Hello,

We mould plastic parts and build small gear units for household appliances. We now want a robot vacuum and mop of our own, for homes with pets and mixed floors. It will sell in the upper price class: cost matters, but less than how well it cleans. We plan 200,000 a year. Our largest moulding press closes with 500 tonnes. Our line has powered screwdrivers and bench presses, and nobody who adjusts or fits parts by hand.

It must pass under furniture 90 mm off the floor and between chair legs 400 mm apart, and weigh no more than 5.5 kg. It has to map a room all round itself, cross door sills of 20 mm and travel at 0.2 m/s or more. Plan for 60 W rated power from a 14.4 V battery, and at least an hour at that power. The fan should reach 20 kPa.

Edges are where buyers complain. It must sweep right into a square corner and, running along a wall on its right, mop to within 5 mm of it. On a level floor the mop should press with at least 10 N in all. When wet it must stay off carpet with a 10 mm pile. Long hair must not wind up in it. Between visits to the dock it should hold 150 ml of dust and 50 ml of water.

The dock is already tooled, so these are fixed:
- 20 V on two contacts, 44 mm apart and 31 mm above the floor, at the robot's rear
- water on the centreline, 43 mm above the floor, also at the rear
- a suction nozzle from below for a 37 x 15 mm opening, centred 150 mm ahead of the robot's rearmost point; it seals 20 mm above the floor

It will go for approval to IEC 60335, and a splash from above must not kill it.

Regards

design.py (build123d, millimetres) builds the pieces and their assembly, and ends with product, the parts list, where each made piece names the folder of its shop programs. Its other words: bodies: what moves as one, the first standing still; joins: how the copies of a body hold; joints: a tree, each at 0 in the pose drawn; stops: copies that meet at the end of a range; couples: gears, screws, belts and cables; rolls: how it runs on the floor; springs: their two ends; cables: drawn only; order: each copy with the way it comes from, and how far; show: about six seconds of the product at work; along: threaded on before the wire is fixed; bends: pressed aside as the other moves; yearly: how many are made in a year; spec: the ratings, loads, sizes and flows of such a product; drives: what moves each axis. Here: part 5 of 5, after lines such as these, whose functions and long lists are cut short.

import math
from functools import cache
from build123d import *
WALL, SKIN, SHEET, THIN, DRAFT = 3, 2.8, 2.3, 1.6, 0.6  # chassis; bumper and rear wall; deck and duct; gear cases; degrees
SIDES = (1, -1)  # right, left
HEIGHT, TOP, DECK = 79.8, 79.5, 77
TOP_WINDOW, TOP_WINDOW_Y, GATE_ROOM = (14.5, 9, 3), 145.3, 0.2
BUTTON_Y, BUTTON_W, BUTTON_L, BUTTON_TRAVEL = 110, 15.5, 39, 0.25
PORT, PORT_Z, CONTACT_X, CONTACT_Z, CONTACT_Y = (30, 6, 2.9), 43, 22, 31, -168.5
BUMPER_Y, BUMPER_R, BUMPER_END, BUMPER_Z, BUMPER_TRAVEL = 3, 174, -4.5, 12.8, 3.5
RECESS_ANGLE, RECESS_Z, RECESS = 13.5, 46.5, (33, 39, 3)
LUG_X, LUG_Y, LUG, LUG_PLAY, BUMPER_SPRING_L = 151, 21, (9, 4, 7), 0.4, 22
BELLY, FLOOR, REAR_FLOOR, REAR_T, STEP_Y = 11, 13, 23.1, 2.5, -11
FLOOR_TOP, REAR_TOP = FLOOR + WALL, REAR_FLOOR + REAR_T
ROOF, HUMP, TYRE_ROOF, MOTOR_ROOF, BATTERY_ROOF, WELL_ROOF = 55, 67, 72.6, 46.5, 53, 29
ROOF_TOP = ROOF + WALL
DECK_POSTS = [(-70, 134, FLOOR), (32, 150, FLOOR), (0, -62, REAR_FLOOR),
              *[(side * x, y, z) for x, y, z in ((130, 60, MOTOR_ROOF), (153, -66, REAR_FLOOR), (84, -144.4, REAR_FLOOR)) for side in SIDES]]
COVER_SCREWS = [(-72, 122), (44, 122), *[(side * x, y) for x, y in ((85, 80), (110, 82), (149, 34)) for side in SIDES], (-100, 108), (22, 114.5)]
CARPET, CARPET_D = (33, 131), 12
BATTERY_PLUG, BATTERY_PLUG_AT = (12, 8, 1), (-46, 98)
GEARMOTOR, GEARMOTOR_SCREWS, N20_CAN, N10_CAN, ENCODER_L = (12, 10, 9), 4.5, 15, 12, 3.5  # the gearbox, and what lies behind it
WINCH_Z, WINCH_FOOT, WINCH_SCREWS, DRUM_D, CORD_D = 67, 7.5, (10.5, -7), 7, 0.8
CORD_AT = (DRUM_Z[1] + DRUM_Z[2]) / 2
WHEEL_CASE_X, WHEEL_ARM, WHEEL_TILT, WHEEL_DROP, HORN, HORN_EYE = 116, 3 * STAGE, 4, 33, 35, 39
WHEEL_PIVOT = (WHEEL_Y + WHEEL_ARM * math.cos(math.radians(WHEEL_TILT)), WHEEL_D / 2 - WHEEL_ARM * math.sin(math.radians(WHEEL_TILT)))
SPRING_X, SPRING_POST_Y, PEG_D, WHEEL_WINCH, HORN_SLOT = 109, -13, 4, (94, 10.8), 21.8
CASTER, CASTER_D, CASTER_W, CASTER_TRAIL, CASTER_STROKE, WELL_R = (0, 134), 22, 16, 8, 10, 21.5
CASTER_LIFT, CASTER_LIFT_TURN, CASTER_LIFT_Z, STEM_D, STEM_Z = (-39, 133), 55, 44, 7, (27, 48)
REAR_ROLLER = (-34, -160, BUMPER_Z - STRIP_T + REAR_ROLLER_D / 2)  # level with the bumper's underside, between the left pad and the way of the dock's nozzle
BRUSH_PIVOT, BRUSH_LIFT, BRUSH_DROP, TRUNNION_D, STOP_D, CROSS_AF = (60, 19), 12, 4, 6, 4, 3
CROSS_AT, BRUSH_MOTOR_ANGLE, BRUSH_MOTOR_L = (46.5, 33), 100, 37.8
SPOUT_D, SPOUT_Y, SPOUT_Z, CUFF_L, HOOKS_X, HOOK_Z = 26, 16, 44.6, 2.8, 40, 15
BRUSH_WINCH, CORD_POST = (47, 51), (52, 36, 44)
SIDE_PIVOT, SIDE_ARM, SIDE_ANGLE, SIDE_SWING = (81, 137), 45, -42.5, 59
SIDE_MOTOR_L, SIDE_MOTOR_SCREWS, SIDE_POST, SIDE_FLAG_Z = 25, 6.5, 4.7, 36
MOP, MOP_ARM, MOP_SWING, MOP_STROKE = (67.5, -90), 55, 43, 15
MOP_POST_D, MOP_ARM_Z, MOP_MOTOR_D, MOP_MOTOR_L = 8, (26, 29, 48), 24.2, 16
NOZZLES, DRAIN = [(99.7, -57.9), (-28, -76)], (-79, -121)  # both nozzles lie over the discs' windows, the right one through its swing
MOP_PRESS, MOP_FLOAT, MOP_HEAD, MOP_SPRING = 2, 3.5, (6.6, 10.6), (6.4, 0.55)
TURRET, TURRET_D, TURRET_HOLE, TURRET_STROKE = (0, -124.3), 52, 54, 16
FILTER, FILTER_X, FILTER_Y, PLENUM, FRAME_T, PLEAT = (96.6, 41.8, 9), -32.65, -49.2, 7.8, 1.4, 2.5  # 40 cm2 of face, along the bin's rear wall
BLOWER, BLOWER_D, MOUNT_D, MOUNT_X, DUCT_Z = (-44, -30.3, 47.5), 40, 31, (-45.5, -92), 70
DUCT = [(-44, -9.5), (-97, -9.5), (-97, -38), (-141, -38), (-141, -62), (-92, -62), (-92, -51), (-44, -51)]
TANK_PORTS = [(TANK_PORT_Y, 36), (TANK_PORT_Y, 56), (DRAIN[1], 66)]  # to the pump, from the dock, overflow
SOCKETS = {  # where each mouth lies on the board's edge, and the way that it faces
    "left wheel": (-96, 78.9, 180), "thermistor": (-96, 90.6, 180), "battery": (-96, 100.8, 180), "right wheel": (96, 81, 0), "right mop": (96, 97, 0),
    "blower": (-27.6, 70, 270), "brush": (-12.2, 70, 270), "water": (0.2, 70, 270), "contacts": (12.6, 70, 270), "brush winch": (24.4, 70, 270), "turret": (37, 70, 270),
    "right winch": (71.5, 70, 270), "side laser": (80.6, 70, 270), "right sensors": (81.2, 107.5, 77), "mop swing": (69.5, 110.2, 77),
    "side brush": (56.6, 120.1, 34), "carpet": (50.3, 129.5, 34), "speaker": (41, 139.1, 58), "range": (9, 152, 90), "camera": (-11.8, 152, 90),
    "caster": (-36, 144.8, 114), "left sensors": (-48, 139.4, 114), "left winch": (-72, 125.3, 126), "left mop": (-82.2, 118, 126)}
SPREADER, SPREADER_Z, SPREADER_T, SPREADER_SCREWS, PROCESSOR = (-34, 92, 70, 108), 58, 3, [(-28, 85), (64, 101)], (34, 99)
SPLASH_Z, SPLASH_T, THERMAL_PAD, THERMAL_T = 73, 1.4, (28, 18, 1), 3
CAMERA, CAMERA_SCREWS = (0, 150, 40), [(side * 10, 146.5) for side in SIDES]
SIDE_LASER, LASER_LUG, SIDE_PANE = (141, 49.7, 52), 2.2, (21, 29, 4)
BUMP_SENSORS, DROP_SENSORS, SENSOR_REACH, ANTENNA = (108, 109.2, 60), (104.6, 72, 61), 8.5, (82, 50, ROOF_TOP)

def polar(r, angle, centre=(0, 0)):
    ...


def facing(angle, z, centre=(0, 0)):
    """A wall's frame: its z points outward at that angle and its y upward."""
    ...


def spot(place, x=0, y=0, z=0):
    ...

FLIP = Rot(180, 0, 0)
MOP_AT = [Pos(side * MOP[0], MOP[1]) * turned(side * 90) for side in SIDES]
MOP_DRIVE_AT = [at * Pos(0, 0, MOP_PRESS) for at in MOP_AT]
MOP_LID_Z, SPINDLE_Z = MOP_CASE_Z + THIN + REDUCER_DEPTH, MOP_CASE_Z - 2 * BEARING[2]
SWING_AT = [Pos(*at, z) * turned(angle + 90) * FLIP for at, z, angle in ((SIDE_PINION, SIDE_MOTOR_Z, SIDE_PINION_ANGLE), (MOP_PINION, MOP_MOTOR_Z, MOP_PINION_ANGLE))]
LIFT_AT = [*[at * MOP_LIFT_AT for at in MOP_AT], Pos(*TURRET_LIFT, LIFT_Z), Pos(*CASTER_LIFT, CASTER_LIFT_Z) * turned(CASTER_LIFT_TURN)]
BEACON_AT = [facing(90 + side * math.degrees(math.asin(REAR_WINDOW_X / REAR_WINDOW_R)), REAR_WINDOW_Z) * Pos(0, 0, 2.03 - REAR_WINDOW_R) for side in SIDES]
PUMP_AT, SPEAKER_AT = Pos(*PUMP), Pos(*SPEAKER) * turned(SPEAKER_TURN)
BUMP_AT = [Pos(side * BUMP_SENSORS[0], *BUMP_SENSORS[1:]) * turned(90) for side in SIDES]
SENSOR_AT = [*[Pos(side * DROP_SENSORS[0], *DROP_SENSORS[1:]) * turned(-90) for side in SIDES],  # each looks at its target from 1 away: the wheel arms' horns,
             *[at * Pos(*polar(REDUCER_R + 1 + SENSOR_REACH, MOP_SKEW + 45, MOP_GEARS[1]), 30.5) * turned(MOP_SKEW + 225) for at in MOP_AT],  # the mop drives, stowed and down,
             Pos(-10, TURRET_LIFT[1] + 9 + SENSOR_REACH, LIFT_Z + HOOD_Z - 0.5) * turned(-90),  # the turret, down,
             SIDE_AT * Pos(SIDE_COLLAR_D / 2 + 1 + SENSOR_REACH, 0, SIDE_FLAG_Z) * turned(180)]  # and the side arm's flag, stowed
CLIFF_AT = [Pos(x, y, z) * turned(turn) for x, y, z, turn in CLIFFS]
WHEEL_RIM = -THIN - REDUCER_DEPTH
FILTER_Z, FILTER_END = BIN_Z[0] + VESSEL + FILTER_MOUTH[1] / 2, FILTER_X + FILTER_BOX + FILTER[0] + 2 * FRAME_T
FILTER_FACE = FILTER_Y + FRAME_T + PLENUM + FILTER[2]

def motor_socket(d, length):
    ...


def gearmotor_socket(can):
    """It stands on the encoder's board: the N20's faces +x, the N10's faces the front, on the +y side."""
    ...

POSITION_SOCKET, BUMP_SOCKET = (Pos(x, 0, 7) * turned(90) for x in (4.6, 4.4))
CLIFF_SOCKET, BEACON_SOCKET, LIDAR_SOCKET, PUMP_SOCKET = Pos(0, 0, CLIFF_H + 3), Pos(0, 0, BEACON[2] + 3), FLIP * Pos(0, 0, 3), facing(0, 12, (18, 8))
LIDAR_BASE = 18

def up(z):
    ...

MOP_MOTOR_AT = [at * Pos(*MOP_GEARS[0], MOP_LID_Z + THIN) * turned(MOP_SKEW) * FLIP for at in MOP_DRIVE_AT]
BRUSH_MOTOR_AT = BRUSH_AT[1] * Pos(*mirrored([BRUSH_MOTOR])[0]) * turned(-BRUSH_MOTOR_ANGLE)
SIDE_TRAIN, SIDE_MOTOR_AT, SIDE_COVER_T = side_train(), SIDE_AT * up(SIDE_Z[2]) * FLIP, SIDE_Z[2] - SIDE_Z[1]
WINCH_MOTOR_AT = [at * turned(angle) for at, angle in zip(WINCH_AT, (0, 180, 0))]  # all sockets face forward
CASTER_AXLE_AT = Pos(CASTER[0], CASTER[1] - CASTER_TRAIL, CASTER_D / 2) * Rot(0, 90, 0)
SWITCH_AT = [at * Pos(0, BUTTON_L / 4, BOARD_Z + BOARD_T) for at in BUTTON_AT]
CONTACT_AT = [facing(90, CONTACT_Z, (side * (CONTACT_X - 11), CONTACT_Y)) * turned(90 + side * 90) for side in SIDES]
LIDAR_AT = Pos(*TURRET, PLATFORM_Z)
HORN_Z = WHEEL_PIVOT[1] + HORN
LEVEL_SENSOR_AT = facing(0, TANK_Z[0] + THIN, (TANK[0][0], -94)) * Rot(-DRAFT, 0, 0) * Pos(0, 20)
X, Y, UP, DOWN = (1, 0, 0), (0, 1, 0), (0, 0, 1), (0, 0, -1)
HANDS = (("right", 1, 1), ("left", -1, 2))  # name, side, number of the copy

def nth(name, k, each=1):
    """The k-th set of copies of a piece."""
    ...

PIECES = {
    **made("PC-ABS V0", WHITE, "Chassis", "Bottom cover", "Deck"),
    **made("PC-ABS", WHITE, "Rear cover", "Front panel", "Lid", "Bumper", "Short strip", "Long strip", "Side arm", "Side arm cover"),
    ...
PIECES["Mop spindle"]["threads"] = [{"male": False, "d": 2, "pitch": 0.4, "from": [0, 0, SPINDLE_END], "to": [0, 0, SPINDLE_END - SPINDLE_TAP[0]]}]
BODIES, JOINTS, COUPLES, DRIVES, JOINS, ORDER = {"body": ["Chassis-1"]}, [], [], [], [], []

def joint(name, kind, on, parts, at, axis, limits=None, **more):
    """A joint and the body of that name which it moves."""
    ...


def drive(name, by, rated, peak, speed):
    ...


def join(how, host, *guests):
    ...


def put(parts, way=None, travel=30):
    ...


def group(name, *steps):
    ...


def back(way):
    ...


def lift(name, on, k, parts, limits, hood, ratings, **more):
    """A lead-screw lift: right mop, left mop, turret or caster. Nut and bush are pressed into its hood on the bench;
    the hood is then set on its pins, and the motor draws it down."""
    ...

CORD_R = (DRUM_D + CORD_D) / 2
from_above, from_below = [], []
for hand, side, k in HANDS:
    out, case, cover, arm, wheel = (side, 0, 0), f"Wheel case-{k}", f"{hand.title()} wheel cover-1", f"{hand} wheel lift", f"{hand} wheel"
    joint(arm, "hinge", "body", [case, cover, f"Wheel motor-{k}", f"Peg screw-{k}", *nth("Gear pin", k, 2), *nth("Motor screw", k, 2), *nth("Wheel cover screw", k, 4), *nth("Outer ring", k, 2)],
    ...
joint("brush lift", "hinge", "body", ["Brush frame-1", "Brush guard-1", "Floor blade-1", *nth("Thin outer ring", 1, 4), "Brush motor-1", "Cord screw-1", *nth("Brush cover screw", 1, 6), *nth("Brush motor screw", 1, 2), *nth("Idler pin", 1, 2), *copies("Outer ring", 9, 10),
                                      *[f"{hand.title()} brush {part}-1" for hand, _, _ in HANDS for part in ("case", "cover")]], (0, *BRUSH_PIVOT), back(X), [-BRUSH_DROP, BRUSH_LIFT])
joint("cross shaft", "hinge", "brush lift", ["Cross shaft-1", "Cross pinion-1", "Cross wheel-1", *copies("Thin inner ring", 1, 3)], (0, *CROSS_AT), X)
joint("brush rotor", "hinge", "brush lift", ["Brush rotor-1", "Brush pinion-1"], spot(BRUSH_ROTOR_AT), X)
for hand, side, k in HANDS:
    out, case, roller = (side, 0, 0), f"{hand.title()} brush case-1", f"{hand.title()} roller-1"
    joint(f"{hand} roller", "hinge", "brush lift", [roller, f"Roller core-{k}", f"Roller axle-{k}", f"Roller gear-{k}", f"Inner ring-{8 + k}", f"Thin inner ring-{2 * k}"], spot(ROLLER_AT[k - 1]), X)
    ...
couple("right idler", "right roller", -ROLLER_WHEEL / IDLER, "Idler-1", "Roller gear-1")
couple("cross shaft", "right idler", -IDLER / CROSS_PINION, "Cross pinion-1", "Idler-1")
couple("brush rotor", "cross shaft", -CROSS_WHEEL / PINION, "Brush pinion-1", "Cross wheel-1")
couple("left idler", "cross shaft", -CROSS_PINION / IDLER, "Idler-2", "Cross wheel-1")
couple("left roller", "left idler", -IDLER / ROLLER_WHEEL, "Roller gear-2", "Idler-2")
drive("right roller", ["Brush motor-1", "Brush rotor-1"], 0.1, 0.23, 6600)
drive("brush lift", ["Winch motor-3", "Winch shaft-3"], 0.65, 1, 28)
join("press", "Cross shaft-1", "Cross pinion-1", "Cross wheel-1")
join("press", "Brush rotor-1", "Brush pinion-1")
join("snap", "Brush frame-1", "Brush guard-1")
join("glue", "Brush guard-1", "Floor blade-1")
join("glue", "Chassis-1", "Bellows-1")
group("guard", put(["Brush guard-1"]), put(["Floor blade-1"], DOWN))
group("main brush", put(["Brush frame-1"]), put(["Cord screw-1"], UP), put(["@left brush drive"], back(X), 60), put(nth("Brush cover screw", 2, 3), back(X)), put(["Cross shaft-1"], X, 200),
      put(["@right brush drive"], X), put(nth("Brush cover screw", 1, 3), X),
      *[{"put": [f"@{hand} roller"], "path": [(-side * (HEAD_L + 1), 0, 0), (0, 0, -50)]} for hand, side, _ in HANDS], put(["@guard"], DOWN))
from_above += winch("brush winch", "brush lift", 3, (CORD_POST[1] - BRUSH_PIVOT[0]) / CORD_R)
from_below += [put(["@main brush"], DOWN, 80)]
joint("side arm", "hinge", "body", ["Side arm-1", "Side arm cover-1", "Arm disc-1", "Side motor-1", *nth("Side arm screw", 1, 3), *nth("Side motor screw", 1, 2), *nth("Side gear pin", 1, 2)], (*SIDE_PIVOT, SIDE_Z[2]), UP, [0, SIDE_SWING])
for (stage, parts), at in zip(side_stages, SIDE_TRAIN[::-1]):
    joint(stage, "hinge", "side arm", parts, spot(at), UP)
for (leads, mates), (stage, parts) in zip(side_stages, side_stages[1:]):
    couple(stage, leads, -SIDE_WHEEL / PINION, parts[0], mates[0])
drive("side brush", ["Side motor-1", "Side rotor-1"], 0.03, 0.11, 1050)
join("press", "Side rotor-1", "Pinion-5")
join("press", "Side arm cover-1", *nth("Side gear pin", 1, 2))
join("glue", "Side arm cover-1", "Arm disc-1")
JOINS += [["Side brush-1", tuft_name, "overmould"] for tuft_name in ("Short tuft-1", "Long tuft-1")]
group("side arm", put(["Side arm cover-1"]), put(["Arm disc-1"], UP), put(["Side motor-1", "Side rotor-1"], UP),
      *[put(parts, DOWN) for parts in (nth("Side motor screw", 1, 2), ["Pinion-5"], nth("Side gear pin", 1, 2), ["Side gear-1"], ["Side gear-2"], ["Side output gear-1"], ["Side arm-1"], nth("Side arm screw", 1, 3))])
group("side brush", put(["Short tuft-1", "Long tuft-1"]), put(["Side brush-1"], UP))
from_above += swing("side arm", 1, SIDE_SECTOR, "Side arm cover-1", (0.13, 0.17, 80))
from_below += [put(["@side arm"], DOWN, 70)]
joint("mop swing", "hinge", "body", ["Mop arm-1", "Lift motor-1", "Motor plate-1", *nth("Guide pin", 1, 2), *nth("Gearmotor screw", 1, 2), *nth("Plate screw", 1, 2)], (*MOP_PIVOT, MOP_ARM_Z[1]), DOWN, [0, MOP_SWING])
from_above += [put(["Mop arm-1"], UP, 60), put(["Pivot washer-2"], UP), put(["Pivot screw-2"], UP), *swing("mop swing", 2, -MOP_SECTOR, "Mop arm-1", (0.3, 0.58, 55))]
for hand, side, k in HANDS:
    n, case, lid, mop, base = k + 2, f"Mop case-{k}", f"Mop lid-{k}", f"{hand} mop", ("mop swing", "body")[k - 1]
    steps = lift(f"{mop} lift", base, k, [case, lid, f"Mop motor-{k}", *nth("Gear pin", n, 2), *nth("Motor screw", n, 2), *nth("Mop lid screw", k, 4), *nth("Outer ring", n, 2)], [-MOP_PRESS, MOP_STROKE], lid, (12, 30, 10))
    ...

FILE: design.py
# turret and caster
steps = lift("turret", "body", 3, ["Turret carrier-1", "Lidar-1", "Turret cage-1", "Turret cap-1", *nth("Lidar screw", 1, 3), *nth("Cage screw", 1, 3)], [0, TURRET_STROKE], "Turret carrier-1", (12, 30, 10))
joint("lidar", "hinge", "turret", ["Scanner-1"], spot(LIDAR_AT, z=LIDAR_BASE), UP)
drive("lidar", ["Lidar-1", "Scanner-1"], 0.002, 0.005, 2000)
join("press", "Chassis-1", *nth("Turret guide", 1, 2), *nth("Caster guide", 1, 2))
join("glue", "Turret cage-1", "Turret cap-1")
group("turret", put(["@turret hood"]), put(["Lidar-1", "Scanner-1"], UP, 40), put(nth("Lidar screw", 1, 3), DOWN), put(["Turret cage-1"], UP, 45), put(nth("Cage screw", 1, 3), UP, 45), put(["Turret cap-1"], UP))
from_above += [put(nth("Turret guide", 1, 2), UP, 50), *steps, put(["@turret"], UP, 60)]
steps = lift("caster lift", "body", 4, ["Caster carrier-1"], [-CASTER_STROKE, 0], "Caster carrier-1", (25, 40, 5), lifted=True)  # it lifts the nose itself
joint("caster swivel", "hinge", "caster lift", ["Caster fork-1", "Caster pin-1", "Pivot washer-1", "Pivot screw-1"], (*CASTER, STEM_Z[0]), UP)
joint("caster roller", "hinge", "caster swivel", ["Caster roller-1"], spot(CASTER_AXLE_AT), X)
join("press", "Caster fork-1", "Caster pin-1")
group("caster", put(["Caster fork-1"]), put(["Caster roller-1"], DOWN), put(["Caster pin-1"], X))
joint("rear roller", "hinge", "body", ["Rear roller-1"], REAR_ROLLER, X)
join("press", "Chassis-1", "Rear pin-1")
from_below += [put(["Rear roller-1"], DOWN), put(["Rear pin-1"], X)]
from_above += [put(nth("Caster guide", 1, 2), UP, 60), *steps, put(["@caster lift hood"], UP, 60), put(["@caster"], DOWN, 60), put(["Pivot washer-1"], UP), put(["Pivot screw-1"], UP)]

# blower, bumper and buttons
joint("blower", "hinge", "body", ["Impeller-1"], BLOWER, X)
drive("blower", ["Blower-1", "Impeller-1"], 0.004, 0.005, 480000)
joint("bumper", "slide", "body", ["Bumper-1", "Front window-1", "Laser bezel-1", "Short strip-1", "Long strip-1", *nth("Strip screw", 1, 7)], (0, LUG_Y, FLOOR + 3), back(Y), [0, BUMPER_TRAVEL])  # it also yields at one side only
for k, name in enumerate(("power button", "dock button"), 1):
    joint(name, "slide", "body", [f"Button-{k}", f"Plunger-{k}"], spot(SWITCH_AT[k - 1], z=5), DOWN, [0, BUTTON_TRAVEL], holds_by=[f"Plunger-{k}", f"Switch-{k}"])
    join("rests", f"Plunger-{k}", f"Button-{k}")
join("solder", "Main board-1", *nth("Switch", 1, 2))
join("press", "Chassis-1", *nth("Cliff sensor", 1, 6))
join("snap", "Deck-1", "Front panel-1")
join("press", "Tank-1", "Relief valve-1")
join("snap", "Chassis-1", "Battery plug-1")
join("press", "Blower-1", "Inlet mount-1", "Tail mount-1")  # stretched on
join("press", "Bin-1", "Bin seal-1")
join("rests", "Chassis-1", "Bin-1")
join("weld", "Tank-1", "Tank floor-1", "Tank vent-1")
for host, guests in (("Front panel-1", ["Top window-1"]), ("Bumper-1", ["Front window-1", "Laser bezel-1"]), ("Heat spreader-1", ["Thermal pad-1"]),
                     ("Rear window-1", ["Beacon receiver-1"]), ("Rear window-2", ["Beacon receiver-2"]), ("Chassis-1", ["Side window-1"]), ("Rear cover-1", [*nth("Rear window", 1, 2), "Refill valve-1"]),
                     ("Bin-1", ["Bin flap-1"]), ("Tank-1", ["Level sensor-1"]), ("Splash cover-1", ["Range sensor-1"]),
                     ("Bin lid-1", ["Bin seal-1"]), ("Filter frame-1", ["Filter-1", "Filter gasket-1"]), ("Inlet mount-1", ["Inlet gasket-1"]), ("Battery-1", nth("Battery pad", 1, 2)),
                     ("Chassis-1", ["Carpet sensor-1", "Antenna-1"]), ("Deck-1", nth("Deck magnet", 1, 4)), ("Lid-1", nth("Lid magnet", 1, 4))):
    join("glue", host, *guests)
for k in range(1, 5):
    join("magnet", f"Deck magnet-{k}", f"Lid magnet-{k}")

group("blower", put(["Blower-1", "Impeller-1"]), put(["Inlet mount-1"], X), put(["Inlet gasket-1"], X), put(["Tail mount-1"], back(X)))
group("tank", put(["Tank-1"]), put(["Tank floor-1"], DOWN), put(["Tank vent-1"], UP), put(["Level sensor-1"], X))
group("rear cover", put(["Rear cover-1"]), put(nth("Rear window", 1, 2), back(Y)), put(nth("Beacon receiver", 1, 2), Y), put(nth("Charging contact", 1, 2), Y), put(nth("Contact screw", 1, 2), Y), put(["Refill valve-1"], Y))
group("board", put(["Main board-1"]), *[put([f"Switch-{k}", f"Plunger-{k}"], UP) for k in (1, 2)])
group("battery", put(["Battery-1"]), put(nth("Battery pad", 1, 2), UP))
group("bumper", put(["Bumper-1"]), put(["Front window-1"], Y), put(["Laser bezel-1"], (*polar(-1, RECESS_ANGLE), 0)))
group("deck", put(["Deck-1"]), put(nth("Deck magnet", 1, 4), UP))
group("front panel", put(["Front panel-1"]), put(["Top window-1"], UP))
group("filter", put(["Filter frame-1"]), put(["Filter-1"], Y), put(["Filter gasket-1"], back(X)))
group("bin lid", put(["Bin lid-1"]), put(["Bin seal-1"], DOWN))
group("bin", put(["Bin-1"]), put(["Bin flap-1"], DOWN), put(["@filter"], UP, 60), put(["@bin lid"], UP))
group("lid", put(["Lid-1"]), put(nth("Lid magnet", 1, 4), DOWN))
ORDER += [
    put(["Chassis-1"]), put(["Battery plug-1"], DOWN, 60), put([*nth("Cliff sensor", 1, 6), "Carpet sensor-1"], UP, 70), put(["Side window-1"], X),
    put(["@tank"], UP, 60), put(nth("Tank screw", 1, 2), UP, 50), put(["Relief valve-1"], X, 8), put(["Pump-1"], UP, 60), put(nth("Pump screw", 1, 2), UP, 50),
    put(["@blower"], UP, 60), put(["Duct lid-1"], UP), put(nth("Duct screw", 1, 3), UP),
    put(["Camera-1", "Side laser-1", "Speaker-1", "Antenna-1", "Counterweight-1", *nth("Position sensor", 1, 6), *nth("Bump sensor", 1, 2)], UP, 60),
    put([*nth("Camera screw", 1, 2), "Laser screw-1", "Weight screw-1", *nth("Sensor screw", 1, 9)], UP, 50), *from_above,
    put(["@rear cover"], UP, 60), put(nth("Rear cover screw", 1, 2), UP, 50),
    put(["Heat spreader-1"], UP), put(nth("Spreader screw", 1, 2), UP), put(["Thermal pad-1"], UP), put(["@board"], UP), put(["Splash cover-1"], UP), put(nth("Board screw", 1, 4), UP), put(["Range sensor-1"], UP), *from_below, put(["Bellows-1"], UP), put(["@battery"], DOWN, 60),
    put(["@bumper"], UP, 90), put(nth("Bumper spring", 1, 2), DOWN), put(["Short strip-1", "Long strip-1"], DOWN), put(nth("Strip screw", 1, 7), DOWN),
    put(["Bottom cover-1"], DOWN, 40), put(nth("Bottom screw", 1, len(COVER_SCREWS)), DOWN),
    put(["@deck"], UP, 80), put(nth("Deck screw", 1, len(DECK_POSTS)), UP), put(["Button-1"], UP), put(["Button-2"], UP), put(["@front panel"], UP),
    put(["@side brush"], DOWN), put(["Side brush screw-1"], DOWN), put(["@right mop"], DOWN), put(["@left mop"], DOWN), put(["@bin"], UP, 60), put(["@lid"], UP),
]

BEND, LEAD_D, TUBE_D, SOCKET_Z = 3.6, 1.2, 4, 67  # bend radius in diameters
N10_SOCKET, N20_SOCKET, MOP_SOCKET = gearmotor_socket(N10_CAN), gearmotor_socket(N20_CAN), motor_socket(MOP_MOTOR_D, MOP_MOTOR_L)
BATTERY_OUTLET, WHEEL_LEAD_X = facing(180, BATTERY_ROOF + 5.6, BATTERY_PLUG_AT) * up(BATTERY_PLUG[0] / 2), 146.8


def rounded(d, corners):
    """Points and directions along corners that are rounded to the bend radius."""
    corners = [Vector(corner) for corner in corners]
    ways = [(b - a).normalized() for a, b in zip(corners, corners[1:])]
    points = [(corners[0], ways[0])]
    for corner, before, after in zip(corners[1:], ways, ways[1:]):
        tangent = BEND * d * math.tan(math.radians(before.get_angle(after)) / 2)
        points += [(corner - before * tangent, before), (corner + after * tangent, after)]
    return [(tuple(at), tuple(way)) for at, way in (*points, (corners[-1], ways[-1]))]


def cable(d, finish, *corners, moving=None):
    """moving: a body and the corners on it; from there to the first fixed corner the cable hangs in a free loop."""
    start = [(moving[0], *point) for point in rounded(d, moving[1:])] if moving else []
    return {"d": d, "finish": finish, "through": start + [("body", *point) for point in rounded(d, corners)]}


def lead(socket, aside, d, mouth, *corners, on=None):
    """From a unit's socket or tags, out along the z of mouth, to its place in one of the board's sockets.
    on: the body that carries the unit, and the corners on it. Plugs and cable ties are not drawn."""
    x, y, way = SOCKETS[socket]
    reach, end = BEND * d + 0.2, polar(aside, way + 90, (x, y))
    start, finish = [spot(mouth), spot(mouth, z=2 if on and not on[1:] else reach)], [(*polar(reach, way, end), SOCKET_Z), (*end, SOCKET_Z)]
    bundle = cable(d, "black rubber", *corners, *finish, moving=(on[0], *start, *on[1:])) if on else cable(d, "black rubber", *start, *corners, *finish)
    CABLES.extend([bundle] if d >= 2 else wires(bundle))


def wires(bundle):
    return [wire(bundle, side, finish) for side, finish in zip(SIDES, ("#c0281e rubber", "black rubber"))]


def wire(bundle, side, finish):
    """One of the two supply wires of a thin lead; its signal wires are not drawn."""
    across, through = Vector(0.3, 0.4, 1), []
    for body, at, way in bundle["through"]:
        across = (across - Vector(way) * across.dot(Vector(way))).normalized()
        through.append((body, tuple(Vector(at) + across * side * bundle["d"] / 4), way))
    return {"d": bundle["d"] / 2, "finish": finish, "through": through}


def cord(drum, start, pulled, end):
    way = tuple((Vector(end) - Vector(start)).normalized())
    return {"d": CORD_D, "finish": "#d8c25a plastic", "through": [(drum, start, way), (pulled, end, way)]}


# Rails
#   battery  4S2P, 14.4 V, 5.9 A in hard use and 11 A with all motors at their limits; XT30 (15 A), 12 A fuse, own protection and thermistor;
#            charged at 1.7 A by a CN3704 from the dock's 20 V, through the two contacts and their socket (JST PH, 2 A a pin)
#   VM       the battery behind a switch that the power button, a lifted robot or a reset opens; all motors hang on it; clamped by an SMAJ18A
#   5 V      TPS5430, 3 A, behind the power latch: computer and pump; behind a load switch: lidar, camera, carpet sensor, amplifier
#   3.3 V    AMS1117, 0.8 A: both motion controllers, encoders and optical sensors
# Loads, their drivers and their sockets; every bridge reports its current
#   wheel motors with encoders        DRV8870 each, limited to 1.5 A    left wheel, right wheel (JST PH, 2 A a pin)
#   brush motor                       DRV8870, 3 A                      brush (PH, pins doubled)
#   suction motor                     own driver, 3.1 A, PWM and tacho  blower (PH, pins doubled)
#   mop motors                        own drivers, 0.6 A each           left mop, right mop (JST SH, 1 A a pin)
#   side brush, and its swing         DRV8231A each, 0.47 A             side brush
#   lifts with encoders               DRV8231A each, 0.47 A             left mop, right mop, turret, caster
#   winches and mop swing, likewise   DRV8231A each, 0.47 A             left winch, right winch, brush winch, mop swing
#   pump                              AO3400A with diode, 0.2 A         water
#   home sensors                      the controllers' inputs           left mop, right mop, turret, side brush
#   cliff, bump and drop sensors      the controllers' inputs           left sensors, right sensors
#   level sensor, beacon receivers    the controllers' inputs           water
#   lidar; camera, side laser, range and carpet sensors, speaker        turret; a socket each
CABLES = []

# battery, dock contacts and the big motors
lead("battery", 0, 3.6, BATTERY_OUTLET * Pos(1.5, 0), (-80, 79, 58), (-110, 72, 62))
lead("thermistor", 0, LEAD_D, BATTERY_OUTLET * Pos(-2, 0), (-101, 97, 61))
lead("contacts", -2, 2, CONTACT_AT[1] * Pos(13, 0, 0.5), (-46, -121, 62), (-84, -64, 73), (-66, -7, 73), (-36, 27, 62), (-30, 42, 63))  # left contact
lead("contacts", 2, 2, CONTACT_AT[0] * Pos(13, 0, 0.5), (33, -97, 62), (42, -84, 64), (109, -58, 61), (145, -37, 59), (148, 47, 67), (102, 64, 71), (48, 67, 73), (23, 62, 73))  # right contact
lead("blower", 0, 3, Pos(-85, *BLOWER[1:]) * Rot(-34, 0, 0) * up(13), (-60, -17, 67), (-60, 6, 67), (-39, 30, 73))
lead("brush", 0, 2.6, BRUSH_MOTOR_AT * FLIP * up(BRUSH_MOTOR_L), (-20, 56, 42), (-8, 58, 46), on=("brush lift",))
for hand, side, _ in HANDS:
    x = side * WHEEL_LEAD_X
    lead(f"{hand} wheel", 0, 2.6, Pos(x, 59, 39) * Rot(-WHEEL_DROP / 2, 0, 0), (x, 57, 58), (x, 57, 68), on=(f"{hand} wheel lift",))
lead("right mop", -4, 1.6, MOP_MOTOR_AT[0] * MOP_SOCKET, (65, -143, 66), (69, -147, 67), (81, -140, 68), (98, -136, 68), (145, -34, 68), (145, 55, 65), on=("right mop lift", (30, -121, 57)))
lead("left mop", 4, 1.6, MOP_MOTOR_AT[1] * MOP_SOCKET, (-28, -65, 65), (-29, -61, 67), (-41, -53, 73), (-67, 37, 73), (-98, 72, 73), (-99, 114, 69), on=("left mop lift",))
lead("side brush", 3.5, LEAD_D, SIDE_MOTOR_AT * FLIP * up(SIDE_MOTOR_L), (74, 137, 67), (70, 135, 67), on=("side arm",))  # side motor

# winches, lifts, swings and pump
lead("right winch", 0, LEAD_D, WINCH_MOTOR_AT[0] * N20_SOCKET)
lead("left winch", 0, LEAD_D, WINCH_MOTOR_AT[1] * N20_SOCKET, (-67, 25, 75), (-67, 33, 73), (-97, 71, 71), (-97, 113, 70))
CABLES += wires(cable(LEAD_D, "black rubber", spot(WINCH_MOTOR_AT[2] * N20_SOCKET), (*SOCKETS["brush winch"][:2], SOCKET_Z)))  # brush winch
lead("right mop", 1, LEAD_D, LIFT_AT[0] * N10_SOCKET, (68, -147, 61), (71, -149, 64), (78, -140, 70), (97, -137, 72), (145, -34, 70), (149, 34, 69), (136, 62, 63), on=("mop swing", (58, -133, 38), (62, -139, 52)))  # right lift
lead("left mop", -1, LEAD_D, LIFT_AT[1] * N10_SOCKET, (-79, -58, 38), (-94, -66, 39), (-140, -66, 48), (-145, -61, 50), (-145, 49, 63), (-94, 116, 65))  # left lift
lead("turret", 1, LEAD_D, LIFT_AT[2] * N10_SOCKET, (-6, -72, 42), (-41, -54, 68), (-43, -53, 73), (-57, -7, 73), (-56, 0, 71), (-30, 41, 71), (20, 61, 64))  # turret lift
lead("caster", 0, LEAD_D, LIFT_AT[3] * N10_SOCKET, (-48, 144, 34))
lead("mop swing", 0, LEAD_D, SWING_AT[1] * N20_SOCKET, (47, -156, 60), (68, -143, 62), (98, -136, 64), (147, -29, 64), (147, 58, 72), (91, 110, 69))
lead("side brush", -0.5, LEAD_D, SWING_AT[0] * N10_SOCKET, (57, 108, 48), (65, 116, 63))  # side swing
lead("water", -2.5, LEAD_D, PUMP_AT * PUMP_SOCKET, (-30, -128, 51), (-45, -112, 64), (-84, -64, 71), (-83, -52, 73), (-68, -7, 73), (-56, 8, 71), (-38, 27, 73), (-31, 41, 72))  # pump

# sensors and speaker
lead("turret", -3.5, 1.6, LIDAR_AT * LIDAR_SOCKET, (31, -135, 51), (31, -131, 53), (26, -84, 60), (20, -80, 61), (-35, -57, 67), (-41, -54, 70), (-41, -49, 73), (-41, -4, 73), (-30, 41, 73), (9, 59, 71), on=("turret", (17, -142, 32.7)))  # lidar
lead("turret", 4, LEAD_D, SENSOR_AT[4] * POSITION_SOCKET, (-36, -57, 62), (-41, -53, 67), (-47, -54, 74), (-60, -7, 73), (-49, 6, 65), (-28, 43, 67), (14, 63, 72))  # turret home
lead("right mop", 4.5, LEAD_D, SENSOR_AT[2] * POSITION_SOCKET, (44, -57, 59), (106, -55, 69), (145, -36, 72), (145, 59, 69))  # right home
lead("left mop", -4.5, LEAD_D, SENSOR_AT[3] * POSITION_SOCKET, (-33, -115, 61), (-53, -102, 67), (-84, -69, 74), (-95, 59, 72), (-103, 90, 71), (-99, 111, 73), (-88, 123, 67))  # left home
lead("side brush", -3.5, LEAD_D, SENSOR_AT[5] * POSITION_SOCKET)  # side home
lead("water", -0.8, LEAD_D, LEVEL_SENSOR_AT * Pos(0, 16, 1.5) * Rot(-90, 0, 0), (-88, -84, 73), (-84, -63, 69), (-78, -53, 73), (-64, -8, 73), (-61, -4, 71), (-38, 20, 65), (-29, 42, 65), (-6, 62, 65))  # level
lead("water", 0.8, LEAD_D, BEACON_AT[1] * BEACON_SOCKET, (-59, -121, 60), (-82, -69, 64), (-87, -53, 73), (-76, -20, 74), (-58, 8, 71), (-36, 41, 73))  # left beacon
lead("water", 2.5, LEAD_D, BEACON_AT[0] * BEACON_SOCKET, (23, -133, 37), (-21, -98, 38), (-31, -79, 50), (-31, -58, 64), (-35, -54, 68), (-43, -54, 73), (-50, -48, 73), (-62, -7, 73), (-53, 7, 70), (-40, 22, 69), (-30, 41, 69))  # right beacon
lead("speaker", 0, LEAD_D, SPEAKER_AT * Pos(7, 5, 28), (153, 44, 66), (135, 69, 61), (100, 107, 63))
lead("carpet", 0, LEAD_D, Pos(*CARPET, FLOOR + 9), (54, 133, 31))
lead("side laser", 0, LEAD_D, Pos(*SIDE_LASER) * Pos(8, -6, 12), (145, 47, 71), (133, 50, 68), (112, 61, 67))
lead("right sensors", -3, LEAD_D, SENSOR_AT[0] * POSITION_SOCKET, (103, 77, 73), (95, 109, 67))  # right drop
lead("right sensors", -1.5, LEAD_D, CLIFF_AT[4] * CLIFF_SOCKET, (151, -4, 56), (150, 46, 68), (146, 59, 68), (92, 111, 65))  # right rear cliff
lead("right sensors", 0, LEAD_D, CLIFF_AT[2] * CLIFF_SOCKET, (107, 92, 56), (87, 111, 64))  # right side cliff
lead("right sensors", 1.5, LEAD_D, BUMP_AT[0] * BUMP_SOCKET, (88, 120, 72))  # right bump
lead("right sensors", 3, LEAD_D, CLIFF_AT[0] * CLIFF_SOCKET, (73, 129, 56))  # right front cliff
lead("left sensors", 3, LEAD_D, SENSOR_AT[1] * POSITION_SOCKET, (-104, 75, 73), (-94, 93, 58), (-60, 139, 63))  # left drop
lead("left sensors", 1.5, LEAD_D, CLIFF_AT[5] * CLIFF_SOCKET, (-149, -4, 56), (-145, 44, 57), (-130, 71, 58), (-69, 128, 60), (-56, 141, 63))  # left rear cliff
lead("left sensors", 0, LEAD_D, CLIFF_AT[3] * CLIFF_SOCKET, (-101, 92, 56), (-56, 141, 59))  # left side cliff
lead("left sensors", -1.5, LEAD_D, BUMP_AT[1] * BUMP_SOCKET, (-81, 137, 72))  # left bump
lead("left sensors", -3, LEAD_D, CLIFF_AT[1] * CLIFF_SOCKET, (-51, 143, 45))  # left front cliff
lead("range", 0, 0.9, Pos(0, TOP_WINDOW_Y, SPLASH_Z + SPLASH_T) * FLIP, (0, 156, 70))

# silicone tubes: valve to tank, tank to pump, overflow to the drain, pump to both mops, clear of the lidar's view
CABLES += [
    cable(TUBE_D, "clear", (-8, -162.6, PORT_Z), (-16, -162.6, PORT_Z), (-36, -151, 50), (-75, *TANK_PORTS[1]), (-84, *TANK_PORTS[1])),
    cable(TUBE_D, "clear", (-84, *TANK_PORTS[0]), (-74, *TANK_PORTS[0])),
    cable(TUBE_D, "clear", (*DRAIN, TANK_PORTS[2][1] - 8), (*DRAIN, REAR_TOP + 7)),
    cable(TUBE_D, "clear", (-49, -133, 52), (-49, -133, 67), (-41, -116, 67), (-28, -88, 60), (*NOZZLES[1], 48), (*NOZZLES[1], REAR_TOP + 7)),
    cable(TUBE_D, "clear", (-43, -138, 52), (-43, -138, 67), (-25, -79, 68), (93, -56, 62), (*NOZZLES[0], 48), (*NOZZLES[0], REAR_TOP + 7)),
    # the antenna's coaxial lead, the camera's flat cable, and the winches' aramid cords, whose turns on the drums and crimped ferrules are not drawn
    cable(1.1, "black rubber", (ANTENNA[0] - 10, ANTENNA[1], ROOF_TOP + 0.9), (60, 60, ROOF_TOP + 1), (54, 66, 69), (50, 76, 70), (PROCESSOR[0] + 11, PROCESSOR[1] - 11, 69)),
    cable(0.3, "#c8862a plastic", *[(SOCKETS["camera"][0], y, z) for y, z in ((156, CAMERA[2] + 16), (156, 66), (SOCKETS["camera"][1], 66))]),
    *[cord(f"{hand} winch", (side * (WHEEL_WINCH[0] + CORD_AT), WHEEL_WINCH[1], WINCH_Z + CORD_R), f"{hand} wheel lift", (side * (WHEEL_CASE_X + WHEEL_RIM - THIN - CORD_D / 2), WHEEL_PIVOT[0], WHEEL_PIVOT[1] + HORN_EYE)) for hand, side, _ in HANDS],
    cord("brush winch", (BRUSH_WINCH[0] + CORD_AT, BRUSH_WINCH[1] - 3.6, WINCH_Z + 1.6), "brush lift", (CORD_POST[0], CORD_POST[1] + 1.5, CORD_POST[2] + 1.5)),
]


def mops(height):
    """Both mop lifts at a height; under 0 the pads stay on the floor."""
    return {f"{hand} mop {name}": value for hand, _, _ in HANDS for name, value in (("lift", height), ("float", max(-height, 0)))}


product = {
    "name": "Robot vacuum and mop",
    "yearly": 200000,
    "pieces": PIECES,
    "bodies": BODIES,
    "joins": JOINS,
    "joints": JOINTS,
    "couples": COUPLES,
    "drives": DRIVES,

    "stops": [*[{"joint": "bumper", "at": at, "between": ["Long strip-1", "Chassis-1"]} for at in (0, BUMPER_TRAVEL)],
              *[{"joint": f"{hand} wheel lift", "at": at, "between": [f"{hand.title()} wheel cover-1", "Chassis-1"]} for hand, _, _ in HANDS for at in (0, WHEEL_DROP)],
              *[{"joint": "brush lift", "at": at, "between": ["Right brush cover-1", piece]} for at, piece in ((-BRUSH_DROP, "Bottom cover-1"), (BRUSH_LIFT, "Chassis-1"))],
              *[{"joint": f"{hand} mop float", "at": 0, "between": [f"Spindle washer-{k}", f"Output gear-{k + 2}"]} for hand, _, k in HANDS],
              *[{"joint": f"{hand} mop float", "at": MOP_FLOAT, "between": [f"Spindle screw-{k}", f"Mop lid-{k}"]} for hand, _, k in HANDS]],
    "springs": [*[{"copy": f"Bumper spring-{k}", "from": ["body", (side * LUG_X, LUG_Y - BUMPER_SPRING_L, FLOOR + 3.2)], "to": ["bumper", (side * LUG_X, LUG_Y, FLOOR + 3.2)]} for _, side, k in HANDS],
                *[{"copy": f"Wheel spring-{k}", "from": ["body", (side * SPRING_X, SPRING_POST_Y + PEG_D / 2, HORN_Z)], "to": [f"{hand} wheel lift", (side * SPRING_X, WHEEL_PIVOT[0] - PEG_D / 2, HORN_Z)]} for hand, side, k in HANDS],
                *[{"copy": f"Mop spring-{k}", "from": [f"{hand} mop", spot(MOP_DRIVE_AT[k - 1], z=SPINDLE_Z)], "to": [f"{hand} mop float", spot(MOP_AT[k - 1], z=MOP_HEAD[1])]} for hand, _, k in HANDS]],
    "bends": [["Bellows-1", "Brush frame-1"]],
    "rolls": {"along": Y, "wheels": [["right wheel", "Tyre-1"], ["left wheel", "Tyre-2"], ["caster roller", "Caster roller-1"]]},
    "cables": CABLES,
    "order": ORDER,
    "show": [
        {"move": {"power button": BUTTON_TRAVEL, "turret": TURRET_STROKE, "lidar": 360, **mops(-MOP_PRESS)}, "seconds": 1},
        {"move": {"power button": 0, "roll": 150, "lidar": 1080, "right roller": 1080, "side brush": 720, "right mop": 360, "left mop": -360, "blower": 1440}, "seconds": 1.5, "steady": True},
        {"move": {"roll": 300, "side arm": SIDE_SWING, "mop swing": MOP_SWING, "lidar": 1800, "right roller": 2160, "side brush": 1440, "right mop": 720, "left mop": -720, "blower": 2880}, "seconds": 1.5, "steady": True},
        {"move": {"side arm": 0, "mop swing": 0, **mops(MOP_STROKE), "brush lift": BRUSH_LIFT, "lidar": 2160}, "seconds": 1},
        {"move": {"right wheel lift": 10.6, "left wheel lift": 10.6, "caster lift": -CASTER_STROKE, "turret": 0, "lidar": 2520}, "seconds": 1},
    ],
    "spec": {"size": [350, 352, HEIGHT], "grams": 4600, "volts": 14.4, "watts": 60,
             "flows": [{"of": "air", "in": (0, SPOUT_Y, SPOUT_Z - 1), "out": (70, FILTER_FACE + 6, FILTER_Z), "bore": 12},  # from the brush tunnel to the filter
                       {"of": "air", "in": (30, FILTER_Y + FRAME_T + PLENUM / 2, FILTER_Z), "out": (DUCT[3][0] + 6, -50, BLOWER[2])}]},  # from the filter through the blower to the exhaust
}
